**Kick-off: dancing toy robot with lights**

Our toy buyers want a battery robot for children from three years up. It plays a tune, flashes, swings its arms, moves its legs and travels across a hard indoor floor. The theme is an astronaut listening to music. A child must be able to pick it up and carry it with one hand.

We plan 200,000 a year. It will be built on our own lines, where people assemble by hand with screwdrivers and bench presses. Colours change each season, and a new colour must not need new tools. Cost ex works is to stay below USD 7 without cells.

Targets:

- **Size:** within 135 mm wide, 115 mm deep and 180 mm high, throughout its movement.
- **Mass:** at most 450 g with cells.
- **Supply:** 4.5 V from three AA cells (IEC LR6, 14.5 x 50.5 mm), changed by an adult.
- **Dance:** about one full arm and leg movement a second.
- **Travel:** 50 to 100 mm/s, face first. When it meets a wall it must get away by itself within 30 seconds.
- **Stability:** it stays upright on an 8 degree slope, facing any way and at any point of the dance.
- **Abuse:** children will hold the limbs and the drive while it runs, and will force the arms by hand. Neither may break it or stall the motor.
- **Safety:** ISO 8124-1 and IEC 62115. Anything a child can grasp withstands a 70 N pull. Gaps that close in motion must not admit a 5 mm rod. The cells are reached only with a tool, and the fastener stays with the toy.

Please come back with a layout, the drive calculation, the main pieces with their processes, an assembly order and an honest check against this list.

# The design

## What the dance and the child ask of it

I design for 400 g, or 3.9 N. The hard cases are a 70 N pull on a limb or handle, a limb held against the running motor, and tipping while the legs move. I allow 0.04 N m at a crank turning at 60 rpm for limbs and floor drive together, an estimate to be measured.

## Fitting cells, gears and limbs into one figure

1. **The cells lie in the head.** Side by side they are about 44 mm wide and 50 mm long. Upright in the back of the torso they would take the space of the gearbox, which reaches 25 mm behind the centre. The helmet is 85 mm wide and takes them flat. The price is a high centre of mass, about 88 mm up.

2. **Head and torso are a left and a right shell.** The shoulder axis runs across the body, so each shell carries a whole shoulder bearing and closes along that axis. Front and rear shells would split both bearings.

3. **The headphone band is the handle.** It is 18 mm wide and 4.3 mm thick at the top. If its legs were free to draw in, 70 N would give 35 N x 53 mm / 48 mm³ = 39 MPa, about the yield of ABS. The ear cushions stop the legs from drawing in, so the real stress is lower.

## One motor for arms, legs and floor

4. **A single 130 motor drives everything.** Separate motors for dance and travel would need more gears and switching, which works against the USD 7 target. Four spur stages, 8:32, 10:32, 10:30 and 10:30, give 115:1. The motor then needs 0.04 / (115 x 0.6) = 0.6 mN m. With an estimated stall of 2.1 mN m and 8,600 rpm unloaded, it runs at 8,600 x (1 - 0.6/2.1) = 6,100 rpm, so the crank makes about 53 rpm, close to the 60 aimed at.

5. **The arms swing by crank and rocker.** A 3.0 mm crank moves a 10 mm lever through 2 x asin(3.0/10) = 35 degrees. The crank pins stand half a turn apart, so the arms alternate. The linkage sits outside the gearbox and is closed in the open.

6. **The legs move by an eccentric and a slider.** A 2 mm throw lifts and lowers the slider by 4 mm. Its forks drive a 12 mm lever on each leg both ways, through 2 x asin(2/12) = 19 degrees. A one-way cam would need return springs, and the legs would give way in a tilt. The slider's post also carries a small front foot.

## Letting a child hold it

7. **A clutch on the third gear protects the motor.** A 14 N spring presses two rings of pointed teeth together. At a mean radius of 3.25 mm, a 21 degree ramp and friction of 0.2, it slips at 14 x 3.25 x tan 33° = 30 N mm. The motor's stall there is roughly 2.1 x 38.4 x 0.75 = 60 N mm. The clutch lies ahead of both crank and floor drive, so one serves both.

8. **Each shoulder has its own clutch.** Twelve steeper teeth and the same spring slip at about 0.08 N m. A forced arm clicks over in 30 degree steps. It may then dance in another position until it is clicked back.

## Getting away from a wall without a sensor

9. **One driven wheel sits on a sprung swivel.** Two fixed wheels would push at the wall for ever; a sensor and steering motor would add cost. With the crank at 60 rpm, a crown on the third gear drives a vertical spindle at 210 rpm, and 8:18 teeth turn the 16 mm wheel at 93 rpm. That is π x 16 x 93/60 = 78 mm/s.

10. **The wheel stands 5.3 mm beside the swivel axis.** Each newton of drive turns the carrier with 5.3 + 8 x 8/18 = 8.9 N mm, by offset and spindle torque together. The centring spring holds 2 N mm, so the carrier swings at 0.23 N. Free rolling must stay below that; at a wall the pull exceeds it, and the carrier swings up to 160 degrees.

11. **Rollers in the soles keep the heading.** With the wheel they form a narrow triangle, with about 4 mm from the centre of mass to its nearer edge. A small push can therefore lean the robot a few degrees before two skids and the soles' glides catch it.

12. **The front foot stays off the floor.** Its glide starts 7.6 mm up. The slider lowers it 4 mm while the lifting shoes let the front sink 2.4 mm, which leaves 1.2 mm before play.

## Materials and making

- **Outside pieces, battery box and gearbox halves:** injection-moulded ABS. At 200,000 a year tools pay, and each colour is its own piece, so a new season changes only the pigment. Shell walls are 2.2 mm, arms and shoes 1.5 mm, the gearbox 1.4 mm.
- **Gears, cranks, levers, slider, legs and wheel:** moulded acetal, for sliding and wear. Gates sit on faces that touch nothing.
- **Shared tools:** ear cushion, cap, hand, leg, lever, toe cap and roller fit both sides.
- **Draft:** ribs and bosses have 0.6 degrees; window edges where the mould halves meet have 3.
- **Steel:** spindle and axle are headed from wire and knurled for their press fits. The 3 mm crankshaft is squeezed to a D section and hardened.
- **Other made pieces:** stamped contacts, coiled springs, die-cut face films, a TPE tyre and the circuit board.
- **Bought:** motor, speaker, slide switch, lamps, plugs and sockets, motor capacitor, pull ribbon, dowels, clips, washer, spacer and 2.3 mm tapping screws.

Six plugs join the leads to the board behind the visor. Hooks and forks on the gearbox keep leads off the linkage. Each toe lamp's lead runs down a channel in its leg.

## Assembly and service

1. Build the clutch on the third gear. Press eccentric and output gear on the crankshaft.
2. Load the right gearbox half and close it with three screws.
3. Add crank discs, levers, links and legs.
4. Clip the carrier into the hip bowl, add its spring and screw the bowl on.
5. Press on the lower pinion; fit wheel, axle and foot.
6. Close each shoe round its lamp and roller, and screw it to its leg.
7. Close the arms and clutch each to its shell. Screw the left cheek and ear cushion to the left shell.
8. Lay chassis, battery box, visor, board, speaker and switch in the right shell. Close the left, turning each arm until its hexagon enters the lever.
9. Drive the shell screws from the right, then add the right cheek and ear cushion, which cover some of them, and band, caps and chest. Fit cells and door, then test.

An adult changes the cells through the crown door. Its screw rises 4.7 mm before its clip stops it, and only 4.1 mm of thread is engaged, so it comes free yet stays in the door.

## Check against the brief

One change called for below, to the foot, has still to go into the model, and it cannot be released without it.

- **Carrying by one hand: to be tested.** The band leaves 17.5 mm over the crown. With its top 10 mm lower it would leave 7.5 mm, which is tight for fingers.
- **ISO 8124-1 and IEC 62115: to be tested** on finished toys.
- **Size: met.** 117.8 mm over the ear caps, 172.8 mm high, and 101.2 mm deep with the hands furthest forward in mid-swing.
- **Mass: not shown yet.** 400 g is a design figure; the pieces' masses have to be added up against 450 g, then confirmed by weighing.
- **Supply: met.** Three LR6 cells in series.
- **Dance: met by calculation,** about 53 movements a minute at the assumed load.
- **Travel: speed met by calculation,** about 70 mm/s at the assumed load. Face first isn't shown: drag on a hard floor has to be measured, and the centring spring stiffened if it nears 0.23 N. Carpet could drag more than 0.23 N and make it circle.
- **Leaving a wall: to be tested.** Some angles and floors may hold it longer than 30 seconds; the centring spring or wheel offset must then change.
- **8 degree slope: to be tested.** Backward, with the wheel straight and so 5.3 mm to one side, the triangle's edge lies only 7.8 mm behind the centre of mass; atan(7.8/88) gives 5 degrees. Swung square, as a climb can make it, the wheel stands in the middle, 10.7 mm behind; atan(10.7/88) gives 7 degrees. On the way there, at about 35 degrees of swing, the edge comes within 6.5 mm; atan(6.5/88) gives 4 degrees. All three fall short of 8, so the skids must catch the robot. Forward, the rollers stand 21.5 mm ahead; atan(21.5/88) = 14 degrees, less 4 as the front sinks, meets 8. Sideways the edge is 5 mm away, or 3 degrees, so it relies on skids and glides. The glides rise with the shoes, so the catch by skids alone has to be worked out; if it fails, they must stand wider. The high cells are the weak spot.
- **Held or forced limbs: to be tested.** The clutch slips at about half of stall, but friction will spread that.
- **70 N pull: to be tested** on band, caps, hands, foot and soles. Of the stresses worked out here, the band's is the highest.
- **5 mm rod: missed at the foot's edges.** The foot opens to 4.4 mm under its boss and 4.5 mm at its heel lip, but to about 6 mm at the rounded edges beside them. A lip like the heel's must follow the bowl along these edges and keep them below 5 mm; its height and its clearance to boss and shoes have to be worked out. The gaps over the shoes are to be tested. Those between arms and helmet close as the arms rise, and have still to be measured in the model.
- **Cells behind a tool: met.**
- **Screw retained: to be tested.** On paper its thread clears the boss by 0.6 mm before the clip stops it; a thread 0.5 mm longer would clear it by only 0.1 mm. The 4.1 mm of grip is under two diameters, so its hold in the boss after many cell changes is to be tested too.
- **New colours without new tools: met.**
- **Tune and lights: not shown.** Speaker and four lamps are in the model, but the board's circuit has still to be drawn.
- **Screwdrivers and bench presses: not enough.** Films, laces and toe caps are glued, leads and cell springs soldered; whether the lines can do that must be asked, and benches for it added if they can't.
- **USD 7: not costed.** Pieces and labour have to be priced before release. One motor, no sensor, shared moulds and unpainted pieces serve it.

design.py (build123d, millimetres) builds the pieces and their assembly, and ends with product, the parts list, where each made piece names the folder of its shop programs. Its other words: bodies: what moves as one, the first standing still; joins: how the copies of a body hold; joints: a tree, each at 0 in the pose drawn; flexible: thin and springy; stops: copies that meet at the end of a range; loops: pins that close a linkage; couples: gears, screws, belts and cables; rolls: how it runs on the floor; springs: their two ends; cables: drawn only; order: each copy with the way it comes from, and how far; show: about six seconds of the product at work; along: threaded on before the wire is fixed; yearly: how many are made in a year; spec: the ratings, loads, sizes and flows of such a product; drives: what moves each axis; tools: tool points with their payload. Part 1 of 3:

FILE: design.py
"""Dancing astronaut toy robot: one motor swings the arms, lifts the legs and drives a floor wheel that swivels when the robot is stopped.

The robot faces -y and its left side is +x.
"""
import functools
import itertools
import math

from build123d import *


CUT = Mode.SUBTRACT
KEEP = Mode.INTERSECT
LEFT, RIGHT, FRONT, REAR, UP, DOWN = (1, 0, 0), (-1, 0, 0), (0, -1, 0), (0, 1, 0), (0, 0, 1), (0, 0, -1)
DRAFT = 0.6  # degrees, on ribs, bosses and bores
LEAD = 0.3  # chamfer on spigots and on the bores that take a shaft
WINDOW_DRAFT = 3  # degrees, on the edges of windows where the mould's halves shut on each other
SCAR = 0.6  # room over the scar of a gate
BARB_ROOM = 0.25  # between a seated piece and the barb that catches it

# ---------------------------------------------------------------- screws and shafts
SCREW_D = 2.3  # pan-head tapping screws throughout
PILOT_D, CLEAR_D, WELL_D = 1.84, 2.5, 4.8
BOSS_D, TUBE_D = 4.2, 7.0
SHAFT_D, RUNNING_D, SEATED_D, KNURLED_D, PRESSED_D = 2.0, 2.1, 2.02, 1.92, 1.95  # the shaft, and the bores that take it

# ---------------------------------------------------------------- helmet and torso
WALL, RIB = 2.2, 1.4
HELMET = [  # y, bottom, top, half width, fullness (2 is an ellipse)
    (-41.5, 82.3, 136, 35.3, 2.55), (-35, 80.8, 141.5, 37.5, 2.45), (-27, 79, 145.7, 39.7, 2.4),
    (-17, 76, 149, 41.7, 2.35), (-6, 73.3, 150.8, 42.7, 2.4), (5, 72.8, 151, 42.7, 2.4),
    (15, 74.2, 149.4, 41.3, 2.45), (24, 77.5, 145.8, 37.9, 2.45), (32, 83, 139.8, 32, 2.4),
    (38, 90.5, 132.2, 24.3, 2.3), (42, 99.5, 123, 14, 2.2), (43.7, 107.5, 115, 4.4, 2.1)]
FACE_Y, FACE_Z = -41.3, 109.2
FACE_LEAN = 1.2  # the face's draft from the seam
VISOR_A, VISOR_B, VISOR_N, VISOR_RIM = 30.5, 22.6, 2.55, 2.2
VISOR_BACK, VISOR_TAB_BACK, FILM_T = -38.5, -37, 0.25
BELT_R, BELT_BOTTOM, BELT_TOP, BELT_BORE_R = 35, 34, 42, 33.4
CHEST = [(34, 43), (33, 63, 200), (29, 84)]  # radius, height, rounding
CHEEK_X, CHEEK_FLAT_X = 29.5, 41.2
CHEEK = [(-36.6, 160), (-36.6, 116.5), (-32, 115, 2.5), (-32, 102.5, 2.5), (-36.6, 100.5), (-35.5, 80.8), (55, 80.8), (55, 160)]
TAB_FRONT, TAB_PROUD = -37.4, 0.7  # the face frame's tabs stand proud of the cheeks
BROW_Y, BROW_DRAFT, ARCH_X, ARCH_Y, ARCH_STEP = -38.5, 25, 22, -15.8, 0.4  # the panel's bevel as two steps
DOOR_X, DOOR_FRONT, DOOR_CORNER_Y = 24.9, -29.1, -26.5
THUMB_W = 7
DOOR_HOOKS, HOOK_REACH, HOOK_SLOPE = [(-9.5, -4), (4, 9.5)], 2, 0.5  # the door slides off along this slope
DOOR_SILL_Z, DOOR_SCREW_Y, CATCH_Z = 126, 35, 139.5
DOOR_THREAD, DOOR_SHANK, DOOR_FLOOR, DOOR_CLIP = 4.1, 6.4, 1.1, (1.5, 4, 0.4)  # the captive screw, and the DIN 6799 clip just over its thread
DOOR_SEAT_Z, DOOR_CLIP_Z = DOOR_SILL_Z + DOOR_SHANK, DOOR_SILL_Z + 0.2
CHEST_FRAME = [(-22.8, 77.3, 0.8), (-21.3, 51.3, 9), (21.3, 51.3, 9), (22.8, 77.3, 0.8)]
CHEST_PANE = [(-19.2, 74, 0.8), (-18, 54.3, 6.5), (18, 54.3, 6.5), (19.2, 74, 0.8)]
BADGE = [(-11, 53), (-13, 43.3, 2.5), (13, 43.3, 2.5), (11, 53)]
CHEST_PEG_D, CHEST_PEG_Z = 2, (47.5, 76.05)
CHEST_LAMP = (0, -21, 64.3)
CHEST_WINDOW = [(-2, 56), (15, 56.9, 4.5), (15, 70.9, 4.5), (-2, 71.8)]
SHELL_SCREWS = [(-19.5, 40), (25, 40), (-33, 127.6), (21, 107.5)]  # y, z
SHELL_SCREW_X = -1.8
SPEAKER_D, SPEAKER_Y, SPEAKER_Z = 27, 31.3, 100.3
SWITCH_Y, SWITCH_Z, SWITCH_TRAVEL = 30.7, 48.5, 3
SWITCH_L, SWITCH_W, SWITCH_H = 12, 5.6, 4  # slide switch SS12
BOARD_L, BOARD_W, BOARD_R, BOARD_T, BOARD_Y, BOARD_Z = 42, 26, 1, 1.2, -9.5, 99
SOCKETS = {"right toe": (-13.5, -8.5), "chest": (-4.5, -8.5), "supply": (4.5, -8.5), "left toe": (13.5, -8.5), "motor": (-13.5, 8), "speaker": (13.5, 8)}
SOCKET_PITCH, PLUG_TOP, FACE_LAMP, LAMP_PITCH = 2, 8, (0, 0.8), 2.54  # JST PH; places on the board

# ---------------------------------------------------------------- headphones
EAR_Z, CUSHION_R, CUSHION_FACE, CUSHION_FLOOR = 109.5, 21.6, 51.2, 42.8
CAP_R, CAP_TOP = 18.5, 58.9
EAR_SCREWS = [(0, 5), (0, -5)]
CAP_PEG_D, CAP_PEG_L, CAP_PEGS = 2.8, 3, [(-11.5, 3), (11.5, 3), (0, -12)]
CAP_HOOK_W, CAP_HOOK_R, CAP_BARB_R, CAP_BARB_Z = 9, 17.5, 18.4, 43.65
BAND_W, BAND_TOP, BAND_IN, BAND_OUT, BAND_LUG_Z = 18, 172.8, 48.9, 53.3, 120.5

# ---------------------------------------------------------------- battery bay, for three IEC LR6 (AA) cells
CELL_D, CELL_L, CELL_PITCH, CELL_Z = 14.3, 50.3, 14.9, 123.5
BAY_X, BAY_FRONT, BAY_REAR, BAY_BOTTOM, BAY_FLOOR, BAY_WALL = 22.9, -26.9, 29.3, 114.6, 116.2, 2
BAY_FLANGE_X, BAY_RIBS_Y = 27, (-12, 12, 24)  # the box's flanges lie under these ribs of the shells
RIBBON_Y, RIBBON_W, RIBBON_T = 22, 8, 0.1
CONTACT_T, CONTACT_W, CONTACT_TAIL, BARB_W = 0.46, 11, (2.4, 7), 3
BARB_Z = CELL_Z + CONTACT_W / 2 + BARB_ROOM
PLUS_DIMPLE, MINUS_DIMPLE, DIMPLE_H = 5.2, 3, 0.55  # one meets the whole of a cell's plus pip, the other centres a spring
DOUBLE_W, DOUBLE_DIMPLES = CELL_PITCH + CONTACT_W, [(-CELL_PITCH / 2, MINUS_DIMPLE), (CELL_PITCH / 2, PLUS_DIMPLE)]
CELL_SPRING_D, CELL_SPRING_WIRE = 5.5, 0.5
CELL_SPRING_L = BAY_REAR - BAY_FRONT - 2 * CONTACT_T - DIMPLE_H - CELL_L

# ---------------------------------------------------------------- arms
SHOULDER_Z, ARM_X, SHOULDER_R, COLLAR_D, COLLAR_X = 68.5, 45.2, 12.2, 20, 33.3
FOREARM_DROP, WRIST = 12, 42
HAND_R, BARREL_PITCH, BARREL_D, BARREL_TIP = 10.4, 8.2, 5.8, 54.5
ARM_HIGH, ARM_SWING = 37.5, 35
STUB_D, ARM_WALL, ARM_PIN_D, ARM_PIN_FLATS, ARM_PIN_HEAD = 10, 1.5, 4.8, 3.9, 1.4
ELBOW_ANGLE, ELBOW_W, ELBOW_TOP, ELBOW_BOTTOM = 25, 8.4, -1.1, 10.9  # the solid neck to the forearm
ARM_ROOT_X = COLLAR_X + 0.3
ARM_SCREWS = [(30.5, FOREARM_DROP), (-5.8, -5)]
ARM_SPIGOT, ARM_SCREW_SEAT = 1, -2.4  # the outer half's bosses enter the inner half's

# ---------------------------------------------------------------- hips, legs and shoes
BOWL_BOTTOM, BOWL_TOP, BOWL_R, BOWL_WALL = 16.8, 36, 33.2, 1.7
BOWL_ARCH = [(9.5, 15), (15.5, 23.3, 9), (25, 27.3, 12), (45, 28)]  # room for the shoes' lift
BOWL_SCREW_X, BOWL_SCREW_Y, BOWL_SCREW_Z = 6.8, -11.2, 34
SKID_X, SKID_Y, SKID_D, SKID_GAP = 18.5, 22.3, 6.2, 0.5  # behind and beside the wheel, clear of the floor until the robot leans
HIP_X, HIP_Y, HIP_Z, HIP_W, HIP_LEVER = 17.5, 2.5, 35, 10, 12
HIP_PIN_D, HIP_PIN_L, HIP_LUG_R, HIP_LUG_W = 3, 18, 4.2, 3.8
ANKLE_X, ANKLE_W, ANKLE_L, ANKLE_BOTTOM, KNOB_D = 20.5, 8.6, 9, 14.5, 5
SPLAY, SHOE_ANKLE, SHOE_COLLAR, SHOE_SKIRT, SHOE_WALL = 22.5, 37.5, 22.7, 5, 1.5
LAST_Z = 3.5
LAST = [  # y from the toe cap's edge, height over LAST_Z, half width, fullness
    (-10, 2.6, 2.6, 2), (-9.2, 7, 6, 2), (-7.3, 12.7, 9.6, 2), (-4.3, 17.4, 12.4, 1.95), (0, 20.6, 14.2, 1.9),
    (6, 22.2, 15.2, 1.9), (13, 23.4, 15.8, 1.9), (21, 24, 16, 2), (29, 24, 15.8, 2.35), (36, 23.5, 14, 2.6),
    (40.8, 21.5, 11.2, 2.6), (44.2, 17, 7.2, 2.4), (46.1, 9, 3.1, 2.2)]
HEEL_Y = 45.7
SOLE_BOTTOM, SOLE_TOP, SOLE_RIM = 2.1, 7.4, 1.2
SOLE_SCREW_Y, GLIDE_X, GLIDE_Y, GLIDE_GAP = 16, 13.3, 19, 0.6  # the glide is an outrigger
ROLLER_X, ROLLER_Y = 19, -22.5  # well ahead of the weight, and nearly in line with the hip pin, so it bears all through the lift
ROLLER_D, ROLLER_W, ROLLER_STUB_D, ROLLER_L = 8, 2.6, 1.9, 5.8
CRADLE_L = ROLLER_L + 0.4 + 2 * SCAR  # the roller's sides locate it, and its stubs' ends run free
SOLE_BEVEL_X, SOLE_BEVEL = ROLLER_X - 4, 12  # keeps the inner edge off the floor while the shoe tilts
STRAP_W, STRAP_Z = 5, (19.4, 20.5)  # the toe cap's strap
EYELETS = [(11.2, 4.7), (12.2, 12), (12.5, 18)]  # x, y of each row
LACE_W, LACE_T, LACE_BOW, LACE_PEG_D, LACE_BOTTOM = 1.3, 1.1, 4.2, 1.5, 17.3
TOE_LAMP = (0, 4, 9)
POST_Y, POST_W, POST_L = -28, 4.6, 8
FOOT_NOSE, FOOT_HEEL, FOOT_W, FOOT_BOTTOM, FOOT_TOP, FOOT_SEAT, FOOT_LIP = -13.5, 9.5, 11.5, 10, 14.8, 11.4, 16.3
FRONT_BOSS_Z, FRONT_STEP_Z = 15.2, 17
POST_WAIST, FOOT_GLIDE_Z = 21, 7.6  # the glide stays off the floor when the weight takes up the hips' play

# ---------------------------------------------------------------- gearbox
CASE_X, CASE_INSIDE_X, CASE_WALL, CASE_BOTTOM = 18, 16.5, 1.4, 42.3
CASE = [(-15.2, CASE_BOTTOM, 2.5), (23.2, CASE_BOTTOM, 3), (24.8, 56, 20), (24.8, 64.5, 12), (18.4, 80, 8), (18.4, 98.4, 4),
        (-6, 98.4, 4), (-6, 84, 2), (-15.2, 80.5, 2.5)]
GUIDES, GUIDE_D = [(-9, 46.8), (-9, 69)], 4.4
CASE_SCREWS = [*GUIDES, (19.6, 46.8)]
CASE_SCREW_X, CASE_SPIGOT, SOCKET_EASE = 4.4, 1.5, 0.3
WIRE_HOOKS_Z, WIRE_HOOK_X, WIRE_FORK = (48, 74), (9, 12, 16), (1.5, 95.3)  # the hooks' back, throat and tip; the forks' y and z
GEAR_SHAFT_L, CLUTCH_SHAFT_L, GEAR_SHAFT_END, GEAR_HUB_D, GEAR_HUB_L, THRUST_PAD_D = 30, 35, 16.9, 4.2, 5.2, 8.4
STAGES = [(0.5, 8, 32), (0.5, 10, 32), (0.5, 10, 30), (0.6, 10, 30)]  # module, pinion, wheel; from the motor down
SHIFT, BACKLASH, CENTRE_PLAY = 0.3, 0.04, 0.1
WHEEL_FACES = [(11.2, 13), (9, 10.8), (-7.8, -6), (5.6, 7.9)]  # from x, to x
MOTOR_PINION_FACES, PINION_FACES = (10.6, 15.2), [(8.8, 11.2), (-8.4, -5.6), (5.2, 8.7)]
THRUST_FACES, SPACER_L, BORE_LAND, SHORT_LAND = (14, 11, 13.9), 5, 12, 8
# Three overload clutches; in each a spring of 14 N presses two rings of pointed teeth together. The one on the third gear slips at
# 0.03 N m, half of the motor's stall there, and guards crank and floor drive alike. Those in the shoulders slip at 0.08 N m.
GEAR_RATCHET, SHOULDER_RATCHET = (8, 2.75, 3.75, 0.5), (12, 3.5, 4.7, 0.9)  # teeth, inner and outer radius, height
CLUTCH_SPRING_D, CLUTCH_SPRING_WIRE, CLUTCH_SPRING_L, SLEEVE_D = 7.1, 0.7, 5.2, 4.85
WASHER, CLUTCH_CLIP, NECK_CLIP = (5.3, 10, 1), (4, 9, 0.7), (5, 11, 0.7)  # ISO 7089 and DIN 6799: bore or groove, outside, thickness
SPRING_SEAT = WHEEL_FACES[2][0] - CLUTCH_SPRING_L
CLIP_X = SPRING_SEAT - WASHER[2] - CLUTCH_CLIP[2]
SLEEVE_END = CLIP_X - 0.9
CRANK = (4, 55)
CRANK_D, CRANK_FLAT, CRANK_END, CRANK_PRESS = 3, 2.5, 18.6, 0.06
JOURNAL_D, JOURNAL_FACES, CRANK_HUB_D, DISC_HUB_D, DISC_FACES = 6, (11.4, 14.6), 7, 9.6, (18.4, 19.8)
THROW, ECCENTRIC_D = 2, 8.8
SLIDER_FACES, SLIDER_FRONT, SLIDER_BACK, SLIDER_JAW, FORK_X = (-2.3, 1.5), -13.2, -2.9, 8.5, 7.3
GUIDE_FACES = (SLIDER_FACES[0] - 0.2, SLIDER_FACES[1] + 0.2)
CAM_FACES = (SLIDER_FACES[0] - 0.9, SLIDER_FACES[1] + 0.9)  # wider than slider and crank can float together
ARM_LEVER, PIN_D, LEVER_FACES, LINK_FACES = 10, 4.4, (20.6, 21.8), (22, 24)  # the lever passes over the crank disc however the two float
PIVOT_D, LEVER_HUB_D, HEX_AF, HEX_FLOOR = 5, 11.6, 7, 20.6
FLANGE_D, FLANGE_FACES, CLUTCH_SCREW_X = 12.6, (24.2, 25.8), 23  # of an arm's clutch
MOTOR_D, MOTOR_FLATS, MOTOR_L, MOTOR_FACE_X, MOTOR_TAG, MOTOR_BOSS_D = 20, 15, 25, 8.5, 7.4, 6  # size 130

# ---------------------------------------------------------------- floor drive
# One wheel, off the swivel's axis, is held straight ahead by a light spring, and the shoes' rollers keep the heading.
# When the robot is stopped, the wheel's pull swings the carrier round against that spring and the robot turns away.
SWIVEL_Y, SWIVEL_RANGE = 15, 160
FLOOR_MODULE, UPPER_TEETH, LOWER_TEETH = 0.6, 12, 8
UPPER_CROWN = (14, 4.3, 5.5, -4.45, -3.35, (1.3, 1.9), (0.55, 0.22))  # teeth, inner and outer radius, x of root and tip, widths at root and tip
LOWER_CROWN = (18, 5.3, 6.6, -3.25, -2.15, (1.25, 1.9), (0.58, 0.4))
UPPER_PINION, LOWER_PINION, PINION_CAP = (51.5, 53.7, 56), (10.6, 12.9, 15), 0.8  # z of the underside, of the teeth's start, of the top
COLLAR, SPINDLE_COLLAR_D, SPINDLE_BOSS_D = (33.6, 35), 3.4, 5.6  # the robot's weight passes through this collar to the carrier
WHEEL_D, RIM_D, WHEEL_W, RIM_LIP, WHEEL_HUB_X = 16, 12.4, 3.4, 0.7, 6.85
CARRIER_X, CARRIER_Y, CARRIER_BOTTOM, CARRIER_TOP, CARRIER_WALL, CARRIER_ROOF = 8.5, 9.8, 2.5, 16.4, 1.5, 1.2
NECK_D, NECK_TOP, MANDREL_D, MANDREL_BOTTOM = 7, 21, 4.4, 25.7
STOP_D, STOP_R, STOP_ANGLE, STOP_TOP = 3, 7.6, 20, 28.5
COIL_R, COIL_WIRE, COIL_PITCH, COIL_TURNS, COIL_LEGS, COIL_PRELOAD = 2.85, 0.3, 0.35, 21, (8.5, 13.5), 560  # it presses with 2 N mm


def polar(centre, radius, angle):
    return centre[0] + radius * math.cos(math.radians(angle)), centre[1] + radius * math.sin(math.radians(angle))


def heading(a, b):
    return math.degrees(math.atan2(b[1] - a[1], b[0] - a[0]))


def slope(angle):
    return math.tan(math.radians(angle))


def around(middle, size):
    return middle - size / 2, middle + size / 2


# Gear centres (y, z), from the crank up; the third gear stands over the swivel.
CENTRES = [module * (pinion + wheel) / 2 + CENTRE_PLAY for module, pinion, wheel in STAGES]
GEAR_3 = (SWIVEL_Y, CRANK[1] + math.sqrt(CENTRES[3] ** 2 - (SWIVEL_Y - CRANK[0]) ** 2))
GEAR_2 = polar(GEAR_3, CENTRES[2], 110)
GEAR_1 = polar(GEAR_2, CENTRES[1], 120)
MOTOR = polar(GEAR_1, CENTRES[0], 90)
HUB_ENDS = [PINION_FACES[0][0] - GEAR_HUB_L, PINION_FACES[1][0], SLEEVE_END]
SHAFTS = [(GEAR_1, GEAR_SHAFT_L), (GEAR_2, GEAR_SHAFT_L), (GEAR_3, CLUTCH_SHAFT_L)]
AXLE_Z = WHEEL_D / 2
WHEEL_BACK, TYRE_W = LOWER_CROWN[3] - WHEEL_W, WHEEL_W - RIM_LIP
SPINDLE_BOTTOM, SPINDLE_TOP = LOWER_PINION[0] + PINION_CAP, UPPER_PINION[2] - PINION_CAP

# The ends of the lever's swing lie in line with the crank, so the arms reach theirs half a turn apart.
SHOULDER = (0, SHOULDER_Z)
CRANK_R = ARM_LEVER * math.sin(math.radians(ARM_SWING / 2))
LINK_L = math.sqrt(math.dist(CRANK, SHOULDER) ** 2 - ARM_LEVER ** 2 + CRANK_R ** 2)
DEAD_POINT = heading(CRANK, SHOULDER) - math.degrees(math.acos(LINK_L / math.dist(CRANK, SHOULDER)))
CRANK_PIN = {side: polar(CRANK, -side * CRANK_R, DEAD_POINT) for side in (1, -1)}
LEVER_PIN = {side: polar(CRANK_PIN[side], LINK_L, DEAD_POINT) for side in (1, -1)}
LEVER_TO_FOREARM = heading(SHOULDER, LEVER_PIN[1]) + ARM_HIGH
FLAT_ANGLE = DEAD_POINT - 90  # the crankshaft's flat; like discs on its ends then stand half a turn apart
LEG_LIFT = 2 * math.degrees(math.asin(THROW / HIP_LEVER))
KNOB_X = math.sqrt(HIP_LEVER ** 2 - THROW ** 2)
STUB_END_X, ARM_SPRING_X = FLANGE_FACES[1] + SHOULDER_RATCHET[3], ARM_ROOT_X + ARM_WALL
ARM_PIN_END = ARM_SPRING_X + CLUTCH_SPRING_L + ARM_PIN_HEAD
SHOULDER_BEARING_X, CRANK_SCREW_X = FLANGE_FACES[1] + 0.2, LINK_FACES[1] + 0.15
HIP_LUGS = [around(HIP_Y + way * (HIP_W / 2 + 0.3 + HIP_LUG_W / 2), HIP_LUG_W) for way in (-1, 1)]
LUG_TIP = 0.3 - GUIDE_FACES[0]
NECK_GROOVE = (NECK_TOP + 0.2, NECK_TOP + 0.25 + NECK_CLIP[2])

# The centring spring, about the swivel's axis: its lower leg lies against the stop peg, and its upper one points aft to a rib.
# The gearbox's boss over it keeps both legs from lifting off.
COIL_START = STOP_ANGLE - math.degrees(math.acos((COIL_R + (STOP_D + COIL_WIRE) / 2) / STOP_R))
COIL_WRAP = 360 * COIL_TURNS + 180 + COIL_START
COIL_Z = (MANDREL_BOTTOM + COIL_WIRE / 2 + 0.05, MANDREL_BOTTOM + COIL_WIRE / 2 + 0.05 + COIL_PITCH * COIL_WRAP / 360)
COIL_ROOTS = [(*polar((0, 0), COIL_R, COIL_START), COIL_Z[0]), (-COIL_R, 0, COIL_Z[1])]
COIL_TIPS = [(*polar(root, length, angle), root[2]) for root, length, angle in zip(COIL_ROOTS, COIL_LEGS, (COIL_START + 90, 90))]


# ================================================================ sketches
def across(y):
    """The plane of x and z at y; its normal points forward."""
    return Plane.XZ.offset(-y)


def outline(corners, plane=Plane.XY, grow=0.0):
    """A closed sketch through corners (u, v); a third number rounds a corner. grow moves every side outward."""
    if sum(a[0] * b[1] - b[0] * a[1] for a, b in zip(corners, [*corners[1:], corners[0]])) < 0:
        corners = corners[::-1]
    spots, arcs = [Vector(*corner[:2]) for corner in corners], []
    for k, corner in enumerate(corners):
        back, on = (spots[k - 1] - spots[k]).normalized(), (spots[(k + 1) % len(spots)] - spots[k]).normalized()
        half, convex = math.radians(back.get_angle(on)) / 2, math.copysign(1, on.cross(back).Z)
        inward = (back + on).normalized()
        spot = spots[k] - inward * (convex * grow / math.sin(half))
        if len(corner) == 2:
            arcs.append([spot])
        else:
            radius = max(corner[2] + convex * grow, 0.2)
            reach = radius / math.tan(half)
            arcs.append([spot + back * reach, spot + inward * (radius / math.sin(half) - radius), spot + on * reach])
    edges = []
    for arc, following in zip(arcs, [*arcs[1:], arcs[0]]):
        if len(arc) == 3:
            edges.append(Edge.make_three_point_arc(*arc))
        edges.append(Edge.make_line(arc[-1], following[0]))
    return plane * Face(Wire(edges))


def frame(us, vs, radius=None):
    """The corners of a rectangle."""
    corners = [(us[0], vs[0]), (us[1], vs[0]), (us[1], vs[1]), (us[0], vs[1])]
    return [(*corner, radius) for corner in corners] if radius else corners


def symmetric(half):
    """The corners of one side, followed by their mirror images."""
    return [*half, *[(-corner[0], *corner[1:]) for corner in reversed(half)]]


def polygon(sides, flats, angle=0.0):
    """The corners of a regular polygon, the first at angle."""
    return [polar((0, 0), flats / 2 / math.cos(math.pi / sides), angle + 360 * k / sides) for k in range(sides)]


def oval(a, b, fullness, plane, seam=180):
    """A superellipse with half axes a and b."""
    points = []
    for k in range(24):
        c, s = polar((0, 0), 1, seam + 15 * k)
        reach = (abs(c) ** fullness + abs(s) ** fullness) ** (-1 / fullness)
        points.append((a * c * reach, b * s * reach, 0))
    return plane * Face(Wire([Edge.make_spline(points, periodic=True, parameters=list(range(25)))]))


def inset_rows(rows, inset):
    """Rows (y, bottom, top, half width, fullness) of the surface that lies inset under the given one."""
    moved = []
    for k, (y, bottom, top, half, fullness) in enumerate(rows):
        before, after = rows[max(k - 1, 0)], rows[min(k + 1, len(rows) - 1)]
        flare = [way * (after[i] - before[i]) / (after[0] - before[0]) for i, way in ((1, -1), (2, 1), (3, 1))]
        shift = inset * math.sin(math.atan((flare[1] + flare[2]) / 2))
        down, up, out = (f * shift - inset * math.hypot(1, f) for f in flare)
        moved.append((y + shift, bottom - down, top + up, half + out, fullness))
    return moved


def sections(rows, seam):
    return [oval(half, (top - bottom) / 2, fullness, Plane((0, y, (bottom + top) / 2), (1, 0, 0), (0, -1, 0)), seam)
            for y, bottom, top, half, fullness in rows]


def involute(module, teeth, shift, z):
    """A spur gear's sketch at height z: 20 degree teeth, the first on +x."""
    pressure, pitch = math.radians(20), module * teeth / 2
    base, root = pitch * math.cos(pressure), pitch - module * (1.25 - shift)
    tip = pitch + module * (1 + min(shift + 0.1, 0.15))
    start = max(base, root)

    def half(radius):
        roll = math.acos(min(base / radius, 1))
        thick = (math.pi / 2 + 2 * shift * math.tan(pressure) - BACKLASH / module) / teeth
        return math.degrees(thick + math.tan(pressure) - pressure - math.tan(roll) + roll)

    edges = []
    for k in range(teeth):
        def spot(radius, way, tooth=k):
            return polar((0, 0), radius, 360 * tooth / teeth + way * half(radius))
        flank = (start, (start + tip) / 2, tip)
        rise, fall = [spot(r, -1) for r in flank], [spot(r, 1) for r in flank[::-1]]
        gap = [spot(root, 1), spot(root, -1, k + 1)] if base > root + 0.05 else []
        path = [fall[-1], *gap, spot(start, -1, k + 1)]
        edges += [Edge.make_three_point_arc(*rise), Edge.make_line(rise[-1], fall[0]), Edge.make_three_point_arc(*fall)]
        edges += [Edge.make_line(a, b) for a, b in zip(path, path[1:])]
    return Plane.XY.offset(z) * Face(Wire(edges))


# ================================================================ features, added to the part being built
def peg(d, start, end, draft=0.0, mode=Mode.ADD):
    """A round from start to end. It is d across at its end and grows by draft toward its start."""
    way = Vector(end) - Vector(start)
    plane = Plane(start, z_dir=way)
    if draft:
        add(Solid.make_cone(d / 2 + way.length * slope(draft), d / 2, way.length, plane), mode=mode)
    else:
        extrude(Face(Wire.make_circle(d / 2, plane)), way.length, mode=mode)


def hole(d, mouth, floor, draft=0.0):
    peg(d, mouth, floor, draft, CUT)


def spigot(d, start, end, draft=0.0, mode=Mode.ADD):
    """A peg with a chamfered end."""
    shoulder = Vector(end) - (Vector(end) - Vector(start)).normalized() * LEAD
    peg(d, start, shoulder, draft, mode)
    peg(d - 2 * LEAD, shoulder, end, 45, mode)


def lead_in(d, mouth, way):
    """Chamfers the mouth of a bore that runs along way."""
    hole(d, mouth, Vector(mouth) + Vector(way) * LEAD, 30)


def pilot(mouth, floor):
    """A hole for a tapping screw, true at its mouth."""
    hole(PILOT_D - 2 * math.dist(mouth, floor) * slope(DRAFT), mouth, floor, DRAFT)


def pad(corners, plane, root, tip, draft=0.0, grow=0.0, mode=Mode.ADD):
    """A sketch extruded along the plane's normal from root to tip. It is true at the tip and grows by draft toward the root."""
    if draft:
        wider = grow + abs(tip - root) * slope(draft)
        loft([outline(corners, plane.offset(root), wider), outline(corners, plane.offset(tip), grow)], ruled=True, mode=mode)
    else:
        extrude(outline(corners, plane.offset(root), grow), tip - root, mode=mode)


def tenon(corners, plane, root, tip, grow=0.0, mode=Mode.ADD):
    """A drafted pad with a chamfered tip."""
    shoulder = tip - math.copysign(LEAD, tip - root)
    loft([outline(corners, plane.offset(level), grow + more) for level, more in ((root, abs(shoulder - root) * slope(DRAFT)), (shoulder, 0), (tip, -LEAD))],
         ruled=True, mode=mode)


def mortise(corners, plane, mouth, floor, grow=0.0):
    """A drafted pocket with a chamfered mouth."""
    throat = mouth + math.copysign(LEAD, floor - mouth)
    flare = abs(floor - throat) * slope(DRAFT)
    loft([outline(corners, plane.offset(level), grow + more) for level, more in ((mouth, flare + LEAD), (throat, flare), (floor, 0))], ruled=True, mode=CUT)


def pocket(corners, plane, mouth, floor, grow, radius):
    """The room of a drafted pocket whose walls run into its floor with a radius."""
    with BuildPart() as room:
        pad(corners, plane, mouth, floor, DRAFT, grow)
        fillet(room.faces().sort_by(Axis(plane.origin, plane.z_dir * (floor - mouth)))[-1].edges(), radius)
    return room.part


def footed(corners, plane, root, tip, grow, radius):
    """A drafted pad that runs with a radius into the flat wall at its root."""
    with BuildPart() as boss:
        pad(corners, plane, root + math.copysign(radius, root - tip), root, grow=grow + 2 * radius)
        pad(corners, plane, root, tip, DRAFT, grow)
        fillet([edge for face in boss.faces() for wire in face.inner_wires() for edge in wire.edges()], radius)
    return boss.part


def flatted(d, across_flat, angle, zs, mode=Mode.ADD):
    """A round along Z with one flat, which faces toward angle."""
    half = math.degrees(math.acos(2 * across_flat / d - 1))
    start, back, end = (polar((0, 0), d / 2, angle + turned) for turned in (half, 180, -half))
    section = Face(Wire([Edge.make_three_point_arc(start, back, end), Edge.make_line(end, start)]))
    extrude(Plane.XY.offset(zs[0]) * section, zs[1] - zs[0], (0, 0, 1), mode=mode)


def block(xs, ys, zs, mode=Mode.ADD):
    pad(frame(xs, ys), Plane.XY, *zs, mode=mode)


def turn(profile, mode=Mode.ADD):
    """A profile of (radius, z) revolved about Z."""
    revolve(outline(profile, Plane.XZ), Axis.Z, mode=mode)


def teeth(module, count, shift, zs):
    extrude(involute(module, count, shift, zs[0]), zs[1] - zs[0])


def face_teeth(count, inner, outer, root, tip, root_widths, tip_widths, angle=0.0):
    """Teeth standing on a flat face; each width is given at the inner and at the outer radius."""
    def section(widths, z):
        return outline([(inner, -widths[0] / 2), (outer, -widths[1] / 2), (outer, widths[1] / 2), (inner, widths[0] / 2)], Plane.XY.offset(z))
    tooth = Solid.make_loft([section(root_widths, root).outer_wire(), section(tip_widths, tip).outer_wire()], ruled=True)
    with PolarLocations(0, count, angle):
        add(tooth)


def ratchet(sizes, face, way, angle=0.0):
    """A clutch's pointed teeth, standing up (1) or down (-1) from z = face."""
    count, inner, outer, height = sizes
    land = 0.15
    face_teeth(count, inner, outer, face, face + way * (height - 0.03), [2 * radius * slope(180 / count) - land for radius in (inner, outer)], (land, land), angle)


# ================================================================ the skin
@functools.cache
def helmet(inset=0.0):
    with BuildPart() as skin:
        loft(sections(inset_rows(HELMET, inset), 180))
    return skin.part


@functools.cache
def chest(proud):
    """The torso above the belt, grown by proud."""
    with BuildPart() as skin:
        turn([(0, CHEST[0][1]), *[(r + proud, *rest) for r, *rest in CHEST], (0, CHEST[-1][1])])
    return skin.part


def flatten_face(inset):
    """Cuts away what lies ahead of the face, or of the surface that lies inset behind it."""
    front = FACE_Y + inset
    pad([(-50, front - 50 * slope(FACE_LEAN)), (50, front + 50 * slope(FACE_LEAN)), (50, -60), (-50, -60)], Plane.XY, 70, 150, mode=CUT)


@functools.cache
def head_room():
    """The room in the helmet: its corners at the face and behind the cheek are rounded, and a recess cores the frame's tab"""
    side = CHEEK_X - WALL * 0.9
    with BuildPart() as recess:
        add(helmet(WALL))
        flatten_face(WALL)
        block((side - WALL, 50), (-60, -30), (CHEEK[3][1] + 1.1, CHEEK[2][1]), KEEP)
    with BuildPart() as room:
        add(helmet(WALL))
        block((side, 50), (-60, 60), (60, 160), CUT)
        flatten_face(WALL)
        walls = room.faces().filter_by(GeomType.PLANE).sort_by(SortBy.AREA)[-2:]
        fillet(walls.edges(), WALL / 2)
        add(recess.part)
    return room.part


@functools.cache
def hull(inset=0.0):
    """The left half of head and torso, or the room that lies inset under it."""
    upper = [(r - inset, *rest) for r, *rest in CHEST]
    if inset:
        bore = BELT_BORE_R + (WALL - inset) / 2
        belt = [(0, BELT_BOTTOM - 3), (bore, BELT_BOTTOM - 3), (bore, BOWL_TOP + 0.1), (bore - 0.9, BOWL_TOP + 0.3)]
    else:
        belt = [(0, BELT_BOTTOM - 0.1), (33, BELT_BOTTOM - 0.1), (BELT_R, BELT_BOTTOM + 0.1), (BELT_R, BELT_TOP, 1)]
    with BuildPart() as half:
        add(head_room() if inset == WALL else helmet(inset))
        turn([*belt, *upper, (27 - inset, 92), (0, 92)])
        peg(COLLAR_D - 2 * inset, (20, 0, SHOULDER_Z), (COLLAR_X - inset, 0, SHOULDER_Z), 1)
        pad(CHEEK, Plane.YZ, 46, CHEEK_X - inset * 0.9, DRAFT, inset * 0.8, CUT)
        flatten_face(inset)
        block((-60, -inset / 2), (-60, 60), (0, 170), CUT)
    return half.part


@functools.cache
def forehead_panel(step):
    """One of the two steps of the arched panel that is sunk into forehead and door."""
    band, brow = 2.2 * (step - 1), BROW_Y + 0.9 * (step - 1)
    half = [(ARCH_X + 0.3 - band, brow - 4), (ARCH_X - 1.7 - band, ARCH_Y - band * 1.3, 17 - band)]
    with BuildPart() as panel:
        pad(symmetric(half), Plane.XY, 128, 155)
        # the brow and its tongue lean away from the panel, so that their edges are blunt
        for width, back in ((60, brow - 2.5), (12.2, brow + 2)):
            pad(frame(around(0, width), (-60, back), 1), Plane.XY, 127, 143, BROW_DRAFT, mode=CUT)
        add(helmet(ARCH_STEP * step), mode=CUT)
    return panel.part


@functools.cache
def door_opening(gap=0.0):
    """The crown panel's outline, less gap all round."""
    sill = [(0.4 - DOOR_X, 160), (-DOOR_X, DOOR_SILL_Z + 0.9, 3), (0, DOOR_SILL_Z), (DOOR_X, DOOR_SILL_Z + 0.9, 3), (DOOR_X - 0.4, 160)]
    with BuildPart() as opening:
        pad(sill, Plane.XZ, 40, -50, grow=-gap)
        pad(symmetric([(11.5, DOOR_FRONT, 40), (DOOR_X + 1, DOOR_CORNER_Y), (DOOR_X + 1, 55)]), Plane.XY, 120, 165, grow=-gap, mode=KEEP)
    return opening.part


@functools.cache
def shell_windows():
    """The openings that the seam runs through: visor, door and chest lamp."""
    with BuildPart() as windows:
        extrude(oval(VISOR_A + 0.15, VISOR_B + 0.15, VISOR_N, across(VISOR_BACK + 0.1).shift_origin((0, VISOR_BACK + 0.1, FACE_Z))), 6)
        add(door_opening())
        pad(CHEST_WINDOW, Plane.XZ, 24, 38)
        for z, floor in zip(CHEST_PEG_Z, (-29, -27)):
            peg(CHEST_PEG_D + 0.1, (0, -38, z), (0, floor, z))
        for k, reach in enumerate((6, 9, 10, 9, 6)):
            z, tip = SPEAKER_Z + 4 * (k - 2), 0.65
            root = tip + (reach + 2) * slope(WINDOW_DRAFT)
            pad([(-2, z - root), (reach, z - tip, 0.6), (reach, z + tip, 0.6), (-2, z + root)], Plane.XZ, -SPEAKER_Y - 2.5, -48)
        reach, tip = SWITCH_TRAVEL + 0.4, 1.7
        root = tip + (reach + 2) * slope(WINDOW_DRAFT)
        pad([(-2, SWITCH_Z - root), (reach, SWITCH_Z - tip), (reach, SWITCH_Z + tip), (-2, SWITCH_Z + root)], Plane.XZ, -SWITCH_Y, -38)
    return windows.part


def side_rib(ys, zs, tip):
    """A rib that grows from the shell's side to x = tip; it is taken out of the room."""
    pad(frame(ys, zs), Plane.YZ, 36, tip, DRAFT, mode=CUT)


@functools.cache
def shell_room():
    """The room in the left shell, less the ribs and seats that both shells have"""
    with BuildPart() as room:
        add(hull(WALL))
        block((-1, 2.2), (BOWL_R - 1, BOWL_R + SCAR), (BELT_BOTTOM - 1, BOWL_TOP + 0.4))  # clears the hip bowl's gate
        # shoulder bearing, and the pegs that locate the gearbox
        peg(STUB_D + 4.2, (36, 0, SHOULDER_Z), (SHOULDER_BEARING_X, 0, SHOULDER_Z), DRAFT, CUT)
        for y, z in CASE_SCREWS[1:]:
            spigot(WELL_D - 0.4, (36, y, z), (CASE_X - 3, y, z), DRAFT, CUT)
        # a ring just clear of the crank screw's head keeps the crank disc on its shaft
        peg(7, (36, *CRANK), (CRANK_SCREW_X + 2.3, *CRANK), DRAFT, CUT)
        peg(4, (CRANK_SCREW_X, *CRANK), (30.5, *CRANK), DRAFT)
        # behind the visor's tabs, and the door's catch
        for zs in ((78, FACE_Z - 21), (FACE_Z + 21.5, 145)):
            side_rib((VISOR_TAB_BACK + 0.2, VISOR_TAB_BACK + 1.6), zs, 0)
        catch = [(DOOR_FRONT - 0.2, CATCH_Z), (DOOR_FRONT - 0.2, 150), (DOOR_FRONT - 0.2 - RIB, 150), (DOOR_FRONT - 0.2 - RIB, CATCH_Z - RIB * HOOK_SLOPE)]
        pad(catch, Plane.YZ, 36, 0, DRAFT, mode=CUT)
        # shelf and end stops of the battery box, and the ribs that hold its flange down
        front, rear = BAY_FRONT - BAY_WALL - 0.2, BAY_REAR + BAY_WALL + 0.2
        pad([(front - 1.2, 119), (front - 1.2, BAY_BOTTOM - 1.4), (rear + 1.2, BAY_BOTTOM - 1.4), (rear + 1.2, 119), (rear, 119),
             (rear, BAY_BOTTOM - 0.1), (front, BAY_BOTTOM - 0.1), (front, 119)], Plane.YZ, 32, 19, DRAFT, mode=CUT)
        for y in BAY_RIBS_Y:
            side_rib(around(y, RIB), (BAY_FLOOR + 0.1, 125), BAY_X + BAY_WALL + 0.15)
        # corner pockets of the board
        for z in around(BOARD_Z, BOARD_W - 1.4):
            side_rib(around(BOARD_Y - BOARD_T / 2, 3.8), around(z, 3.8), BOARD_L / 2 - 2)
        block((0, BOARD_L / 2 + 0.1), around(BOARD_Y - BOARD_T / 2, BOARD_T + 0.1), around(BOARD_Z, BOARD_W + 0.2))
        # speaker cradle
        for z in around(SPEAKER_Z, 13):
            side_rib((SPEAKER_Y - 3.5, SPEAKER_Y + 1.6), around(z, RIB), 10.6)
        peg(SPEAKER_D + 0.2, (0, SPEAKER_Y - 2.1, SPEAKER_Z), (0, SPEAKER_Y + 0.1, SPEAKER_Z))
        # switch pocket
        for z in around(SWITCH_Z, SWITCH_W + RIB + 0.4):
            side_rib((SWITCH_Y - 2.5, 36), around(z, RIB), 0)
        side_rib((SWITCH_Y - SWITCH_H - 1.3, 36), around(SWITCH_Z, RIB), SWITCH_L / 2 - 1.4)
        block((0, SWITCH_L / 2 + 0.1), (SWITCH_Y - SWITCH_H - 0.1, SWITCH_Y + 0.05), around(SWITCH_Z, 3))
        # chest lamp holder
        _, y, z = CHEST_LAMP
        side_rib((y - 2.1, y + 1.1), around(z, 8.4), 0)
        for d, ys in ((5.1, (y - 3, y)), (6, (y - 1.05, y + 0.05)), (3.8, (y, y + 2))):
            peg(d, (0, ys[0], z), (0, ys[1], z))
    return room.part


def frame_tab():
    """The raised face of the tab that reaches into a cheek."""
    with BuildPart() as tab:
        add(helmet(-TAB_PROUD))
        pad([(TAB_FRONT, CHEEK[1][1]), *CHEEK[2:4], (TAB_FRONT, CHEEK[4][1])], Plane.YZ, 34, 42, DRAFT, -0.1, KEEP)
    return tab.part


@functools.cache
def shell_outside():
    with BuildPart() as outside:
        add(hull())
        fillet(outside.faces().filter_by(GeomType.PLANE).sort_by(Axis.Y)[0].edges().filter_by(GeomType.BSPLINE), 1)
        add(frame_tab())
        add([forehead_panel(1), forehead_panel(2)], mode=CUT)
        for y, rise in EAR_SCREWS:
            peg(BOSS_D, (CHEEK_X - 0.5, y, EAR_Z + rise), (CHEEK_FLAT_X - WALL, y, EAR_Z + rise), DRAFT)
            pilot((CHEEK_FLAT_X - WALL, y, EAR_Z + rise), (CHEEK_X, y, EAR_Z + rise))
        hole(STUB_D + 0.1, (COLLAR_X + 1, 0, SHOULDER_Z), (SHOULDER_BEARING_X - 1, 0, SHOULDER_Z), DRAFT)
    return outside.part


# ================================================================ body and head
def make_left_shell():
    with BuildPart() as room:
        add(shell_room())
        for y, z in SHELL_SCREWS:
            peg(BOSS_D - 0.2, (32, y, z), (0, y, z), DRAFT, CUT)
        # a web ties the forehead's boss to the rib behind the visor, and stops short of the other shell's socket
        boss, rib = SHELL_SCREWS[2], (VISOR_TAB_BACK + 0.9, FACE_Z + 22.2)
        pad(frame((0, math.dist(boss, rib)), around(0, RIB)), Plane(on_axis(boss, heading(boss, rib))), 32, 1.7, DRAFT, mode=CUT)
    with BuildPart() as shell:
        add(shell_outside())
        add(room.part, mode=CUT)
        add(shell_windows(), mode=CUT)
        for y, z in SHELL_SCREWS:
            pilot((0, y, z), (8, y, z))
    return shell.part


def make_right_shell():
    with BuildPart() as room:
        add(shell_room())
        for y, z in SHELL_SCREWS:
            peg(TUBE_D, (32, y, z), (0, y, z), DRAFT, CUT)
        y, z = SHELL_SCREWS[2]  # a web ties the forehead's tube to the rib behind the visor
        side_rib((VISOR_TAB_BACK + 0.25, y - 0.6), (z + 1.4, z + 4.2), 0.2)
    with BuildPart() as shell:
        add(shell_outside())
        add(room.part, mode=CUT)
        add(shell_windows(), mode=CUT)
        for y, z in SHELL_SCREWS:
            peg(TUBE_D - 0.2, (0, y, z), (-1.5, y, z), 1)  # a socket that takes the other shell's boss
            hole(BOSS_D, (-2, y, z), (0, y, z), 3)
            hole(CLEAR_D, (0, y, z), (-SHELL_SCREW_X, y, z), 1)
            hole(WELL_D, (BELT_R, y, z), (-SHELL_SCREW_X, y, z), DRAFT)
        mirror(about=Plane.YZ, mode=Mode.REPLACE)
    return shell.part


@functools.cache
def cheek_dome(inset):
    with BuildPart() as dome:
        add(helmet(inset))
        block((CHEEK_FLAT_X - inset, 50), (-60, 60), (60, 160), CUT)
    return dome.part


@functools.cache
def make_left_cheek():
    with BuildPart() as cheek:
        add(cheek_dome(0.0))
        pad(CHEEK, Plane.YZ, CHEEK_X, 46, DRAFT, -0.35, KEEP)
        add(cheek_dome(WALL), mode=CUT)
        for y, rise in EAR_SCREWS:
            hole(CLEAR_D, (46, y, EAR_Z + rise), (CHEEK_X, y, EAR_Z + rise))
    return cheek.part


def mirrored(piece, plane):
    with BuildPart() as other:
        add(piece)
        mirror(about=plane, mode=Mode.REPLACE)
    return other.part


def make_right_cheek():
    return mirrored(make_left_cheek(), Plane.YZ)


def make_visor():
    """Z points forward from the visor's back."""
    depth, pane, bulge_r = VISOR_BACK - FACE_Y - 0.2, 1.7, 450
    with BuildPart() as recess:
        extrude(oval(VISOR_A - VISOR_RIM, VISOR_B - VISOR_RIM, VISOR_N, Plane.XY.offset(1)), 4)
        with Locations((0, 0, pane + 0.85 - bulge_r)):
            Sphere(bulge_r, rotation=(90, 0, 0), mode=CUT)
    with BuildPart() as visor:
        extrude(oval(VISOR_A, VISOR_B, VISOR_N, Plane.XY), depth)
        chamfer(visor.edges().group_by(Axis.Z)[-1], 0.6)
        add(recess.part, mode=CUT)
        for way in (1, -1):
            pad(frame((-9, 9), (way * (VISOR_B - 2), way * (VISOR_B + 1.6)), 0.8), Plane.XY, VISOR_BACK - VISOR_TAB_BACK, 0.5)
    return visor.part


FILM = frame((-26, 26), (-19.5, 19.5), 16)


def make_face_film():
    with BuildPart() as film:
        pad(FILM, Plane.XY, 0, FILM_T)
    return film.part


def make_chest_frame():
    with BuildPart() as rebate:
        pad(CHEST_PANE, Plane.XZ, 15, 40, grow=0.9)
        pad(frame(around(0, 4), (CHEST_PANE[1][1] - 0.8 - SCAR, CHEST_PANE[1][1])), Plane.XZ, 15, 40)  # clears the lens's gate
        add(chest(1.45), mode=KEEP)
    with BuildPart() as badge:
        add(chest(1.6))
        pad(BADGE, Plane.XZ, 15, 40, mode=KEEP)
    with BuildPart() as surround:
        add(chest(2.8))
        pad(CHEST_FRAME, Plane.XZ, 15, 37, 1, -0.1, KEEP)
        add(badge.part)
        add(chest(0.03), mode=CUT)
        add(rebate.part, mode=CUT)
        pad(CHEST_PANE, Plane.XZ, 15, 40, mode=CUT)
        for z, tip in zip(CHEST_PEG_Z, (-31.6, -28.6)):
            peg(CHEST_PEG_D, (0, tip - 3.4 + 0.4 * (z < 60), z), (0, tip, z))
    return surround.part


def make_chest_lens():
    with BuildPart() as lens:
        add(chest(1.4))
        pad(CHEST_PANE, Plane.XZ, 15, 40, grow=0.8, mode=KEEP)
        add(chest(0.05), mode=CUT)
    return lens.part


# ================================================================ headphones; Z is the distance from the middle of the head
def hook_windows():
    """The openings in a cushion's floor; the cap's barbs catch under their square roofs."""
    with BuildPart() as windows:
        turn(frame((CAP_HOOK_R - 2.2, CAP_BARB_R + 0.4), (CHEEK_FLAT_X - 1, CAP_BARB_Z + BARB_ROOM)))
        block((-25, 25), around(0, CAP_HOOK_W + 0.6), (35, 55), KEEP)
    return windows.part


def make_ear_cushion():
    """A cup that is screwed through the cheek to the shell."""
    with BuildPart() as cushion:
        turn([(0, CHEEK_FLAT_X), (CUSHION_R - 0.4, CHEEK_FLAT_X, 3.5), (CUSHION_R, 46), (CUSHION_R - 0.4, CUSHION_FACE, 3),
              (17.8, CUSHION_FACE), (17.6, CUSHION_FLOOR, 1), (0, CUSHION_FLOOR)])
        pad(frame(around(0, BAND_W + 0.5), (10, 25)), Plane.XY, BAND_IN - 0.1, 55, mode=CUT)
        for x, y in CAP_PEGS:
            peg(5.2, (x, y, CUSHION_FLOOR), (x, y, CUSHION_FACE), DRAFT)
            hole(CAP_PEG_D + 0.1, (x, y, CUSHION_FACE), (x, y, CUSHION_FACE - CAP_PEG_L))
            hole(CAP_PEG_D - 0.6, (x, y, CUSHION_FACE), (x, y, CUSHION_FLOOR + 0.5), 1.5)
        for x, y in EAR_SCREWS:
            hole(CLEAR_D, (x, y, CUSHION_FLOOR + 1), (x, y, CHEEK_FLAT_X - 1))
        hole(4, (0, 0, CUSHION_FLOOR + 1), (0, 0, CHEEK_FLAT_X - 1))  # clears the cheek's gate
        add(hook_windows(), mode=CUT)
    return cushion.part


def make_ear_cap():
    """Three pegs take the band's pull, and two hooks with square barbs lock the cap on."""
    rim, tip = CUSHION_FACE, CHEEK_FLAT_X + 0.3
    with BuildPart() as room:
        turn([(0, rim - 1), (CAP_R - 1.5, rim - 1), (CAP_R - 1.6, 52.7, 1), (12.8, 55.8, 4), (0, CAP_TOP - 1.7)])
        pad(frame((-20, 20), (BAND_LUG_Z - EAR_Z + 0.05, BAND_LUG_Z - EAR_Z + 1.5)), Plane.XY, 58, 52.4, DRAFT, mode=CUT)  # bears on the band's lug
    with BuildPart() as cap:
        turn([(0, rim), (CAP_R, rim), (CAP_R - 0.2, 53.7, 1.5), (13.4, 57.2), (12.8, 57.2), (12.6, 58, 0.5), (6, CAP_TOP, 30), (0, CAP_TOP)])
        add(room.part, mode=CUT)
        block(around(0, BAND_W + 0.5), (13, 20), (rim - 1, 52.3), CUT)
        for x, y in CAP_PEGS:
            peg(CAP_PEG_D + 0.5, (x, y, 56.6), (x, y, rim), 1)
            peg(CAP_PEG_D, (x, y, rim), (x, y, rim - CAP_PEG_L + 0.1))
            peg(CAP_PEG_D - 1.1, (x, y, rim - CAP_PEG_L + 0.1), (x, y, rim - CAP_PEG_L - 0.9), 20)
        with BuildPart():
            turn([(CAP_HOOK_R - 1.25, rim + 2.4), (CAP_HOOK_R, rim + 2.4), (CAP_HOOK_R, CAP_BARB_Z), (CAP_BARB_R, CAP_BARB_Z), (CAP_BARB_R, CAP_BARB_Z - 0.4),
                  (CAP_HOOK_R - 0.2, tip), (CAP_HOOK_R - 1, tip)])
            pad(frame((-25, 25), around(0, CAP_HOOK_W - 0.2)), Plane.XY, rim + 3, tip - 1, DRAFT, mode=KEEP)
        with BuildSketch(Plane.XY.offset(CAP_TOP - 0.8)):
            Circle(6.6)
            Circle(4.6, mode=CUT)
            with PolarLocations(5.6, 3, 90):
                Rectangle(4, 2.6, mode=CUT)
        extrude(amount=2, mode=CUT)
    return cap.part

def make_headband():
    outer = [(16, BAND_TOP, 70), (42, 161.8, 42), (BAND_OUT + 0.1, 144.5, 14), (BAND_OUT, 128.2)]
    lug = [(52.1, 128.2), (52.1, BAND_LUG_Z), (54.4, BAND_LUG_Z), (54.4, BAND_LUG_Z - 3), (BAND_IN, BAND_LUG_Z - 3)]
    inner = [(BAND_IN, 143.5, 14), (39.2, 157.8, 30), (26.4, 163.5, 2.5), (23.8, 165.1, 2.5), (12, BAND_TOP - 4.3, 55)]
    corners, edge = symmetric([*outer, *lug, *inner]), BAND_W / 2
    rounding = [(edge, -1), (edge - 0.4, -0.45), (edge - 1.2, -0.12)]
    with BuildPart() as band:
        loft([outline(corners, across(y), grow) for y, grow in [*rounding, (0, 0), *[(-y, grow) for y, grow in reversed(rounding)]]], ruled=True)
    return band.part


# ================================================================ battery bay
def contact_places():
    """Middle x, width and wall of each contact: plus, link, link, minus."""
    return [(-CELL_PITCH, CONTACT_W, BAY_FRONT), (CELL_PITCH / 2, DOUBLE_W, BAY_FRONT), (-CELL_PITCH / 2, DOUBLE_W, BAY_REAR), (CELL_PITCH, CONTACT_W, BAY_REAR)]


def bay_windows():
    """The windows under the barbs; the contacts' tails leave through two of them."""
    with BuildPart() as windows:
        for (wall, way), x in itertools.product(((BAY_FRONT, 1), (BAY_REAR, -1)), (-CELL_PITCH, 0, CELL_PITCH)):
            pad(frame(around(x, BARB_W), (wall - way * 2.6, wall + way * 0.5)), Plane.XY, BAY_BOTTOM - 1, BARB_Z, WINDOW_DRAFT)
    return windows.part


def make_battery_box():
    inside, top = frame((-BAY_X, BAY_X), (BAY_FRONT, BAY_REAR), 1), 152
    low, high = around(CELL_Z, CONTACT_W)
    with BuildPart() as box:
        pad(inside, Plane.XY, BAY_BOTTOM, top, DRAFT, BAY_WALL - 0.4)
        add(pocket(inside, Plane.XY, top + 1, BAY_FLOOR, 0, (BAY_FLOOR - BAY_BOTTOM) / 2), mode=CUT)
        block(around(0, 2 * BAY_FLANGE_X), (BAY_RIBS_Y[0] - 3, BAY_RIBS_Y[-1] + 2), (BAY_BOTTOM, BAY_FLOOR))
        for x in around(0, CELL_PITCH):
            pad(frame(around(x, 1.1), (-18, RIBBON_Y - RIBBON_W / 2 - 1)), Plane.XY, BAY_FLOOR, BAY_FLOOR + 3)
        # slotted guides for the contacts; they also keep a reversed cell off the plus contact
        for wall, way in ((BAY_FRONT, 1), (BAY_REAR, -1)):
            for xs in ((-BAY_X - 0.5, -CELL_PITCH - 4.4), around(-way * CELL_PITCH / 2, CELL_PITCH - 8.8), (CELL_PITCH + 4.4, BAY_X + 0.5)):
                pad(frame(xs, (wall - way * 0.6, wall + way * 1.55)), Plane.XY, BAY_FLOOR, high, DRAFT)
        for x, width, wall in contact_places():
            pad(frame(around(x, width + 0.1), around(wall, 1)), Plane.XY, top, low, DRAFT, mode=CUT)
        # behind each cell's end a land, and over it a barb that snaps over the contact
        for (wall, way), x in itertools.product(((BAY_FRONT, 1), (BAY_REAR, -1)), (-CELL_PITCH, 0, CELL_PITCH)):
            pad(frame(around(x, 7), (wall - way, wall - way * 0.13)), Plane.XY, low - 0.5, high + 4.5, DRAFT)
            barb = [(-0.8, 0), (0.4, 0), (0.4, 0.45), (-0.3, 3), (-0.8, 3)]
            pad([(wall + way * out, BARB_Z + rise) for out, rise in barb], Plane.YZ, *around(x, BARB_W - 0.2))
        add(bay_windows(), mode=CUT)
        peg(BOSS_D, (0, DOOR_SCREW_Y, BAY_BOTTOM), (0, DOOR_SCREW_Y, DOOR_SILL_Z), DRAFT)
        # a web reaches round the middle window to the door screw's boss
        web = [(2.5, DOOR_SCREW_Y - 0.6), (2.5, BAY_REAR + 1), (3.7, BAY_REAR + 1), (3.7, DOOR_SCREW_Y + 0.6)]
        pad(symmetric(web), Plane.XY, BAY_BOTTOM, DOOR_SILL_Z - 4, DRAFT)
        pilot((0, DOOR_SCREW_Y, DOOR_SILL_Z), (0, DOOR_SCREW_Y, BAY_FLOOR))
        pad(symmetric([(10.7, top), (10.3, CATCH_Z - 3)]), Plane.XZ, 32, 25, mode=CUT)  # room for the door's hooks
        pad(frame((-BAY_X + 0.6, BAY_X - 0.6), (BAY_REAR - 2, 40)), Plane.XY, top, high + 6, DRAFT, mode=CUT)  # cells and door slide out over this wall
        add(helmet(WALL + 0.12), mode=KEEP)
    return box.part


def make_battery_door():
    edge = DOOR_FRONT + 0.13
    with BuildPart() as room:
        add(helmet(WALL))
        peg(TUBE_D - 0.2, (0, DOOR_SCREW_Y, 145), (0, DOOR_SCREW_Y, DOOR_SILL_Z), DRAFT, CUT)
        for y in (-12, 14):  # ribs that keep the cells down
            pad(frame((-19, 19), around(y, 1)), Plane.XY, 152, CELL_Z + CELL_D / 2 + 0.3, DRAFT, mode=CUT)
    with BuildPart() as door:
        add(helmet())
        add(door_opening(0.15), mode=KEEP)
        add([forehead_panel(1), forehead_panel(2)], mode=CUT)
        add(room.part, mode=CUT)
        hole(WELL_D, (0, DOOR_SCREW_Y, 145), (0, DOOR_SCREW_Y, DOOR_SEAT_Z), DRAFT)
        hole(CLEAR_D, (0, DOOR_SCREW_Y, 145), (0, DOOR_SCREW_Y, DOOR_SILL_Z - 1))
        # the clip goes in from the front, and rises with the screw in this pocket until the thread is clear of the box
        half = DOOR_CLIP[1] / 2 + 0.2
        pocket = [(-half, DOOR_SCREW_Y - 4), (half, DOOR_SCREW_Y - 4), (half, DOOR_SCREW_Y + half, half - 0.2), (-half, DOOR_SCREW_Y + half, half - 0.2)]
        pad(pocket, Plane.XY, DOOR_SILL_Z - 1, DOOR_SEAT_Z - DOOR_FLOOR, DRAFT, mode=CUT)
        # thumb block, and beside it two rigid hooks that slide under the shells' catch
        thumb = [(-36.4, 141), (-32.5, 143.1), (edge, 144.6), (edge, 143.4), (-25.5, 144.8), (-28, 146.7, 1.5), (-33.2, 146.1, 1.5), (-36.4, 143.4, 1)]
        hook = [(edge, 142.8), (edge, CATCH_Z - 0.15), (edge - HOOK_REACH, CATCH_Z - 0.15 - HOOK_REACH * HOOK_SLOPE), (edge - HOOK_REACH, CATCH_Z - 2.6, 0.6),
                (edge + 2.2, CATCH_Z - 2.6, 0.6), (edge + 2.3, 143.9)]
        for side, xs, root, tip in ((thumb, around(0, THUMB_W), 140, 148), *[(hook, xs, 144, CATCH_Z - 3) for xs in DOOR_HOOKS]):
            with BuildPart():
                pad(frame(xs, (-40, -20)), Plane.XY, root, tip, DRAFT)
                pad(side, Plane.YZ, -10, 10, mode=KEEP)
    return door.part


def make_pull_ribbon():
    """Its end is cemented to the box's floor; it runs under all three cells, and its tail lies on top of them."""
    side, top = -BAY_X + 0.4, CELL_Z + CELL_D / 2 + 0.25
    outer = [(BAY_X - 1, BAY_FLOOR), (side, BAY_FLOOR, 4), (side, top, 7), (0, top)]
    inner = [(0, top - RIBBON_T), (side + RIBBON_T, top - RIBBON_T, 7 - RIBBON_T), (side + RIBBON_T, BAY_FLOOR + RIBBON_T, 4 - RIBBON_T), (BAY_X - 1, BAY_FLOOR + RIBBON_T)]
    with BuildPart() as ribbon:
        pad([*outer, *inner], across(RIBBON_Y), *around(0, RIBBON_W))
    return ribbon.part


def contact_outline(width):
    """A contact in the flat; a single one has a solder tail."""
    half, edge, (tail_w, tail_l) = width / 2, CONTACT_W / 2, CONTACT_TAIL
    tail = [(tail_w / 2, -edge, 0.4), (tail_w / 2, -edge - tail_l, 0.6)] if width == CONTACT_W else []
    return symmetric([(half, edge, 0.6), (half, -edge, 0.6), *tail])
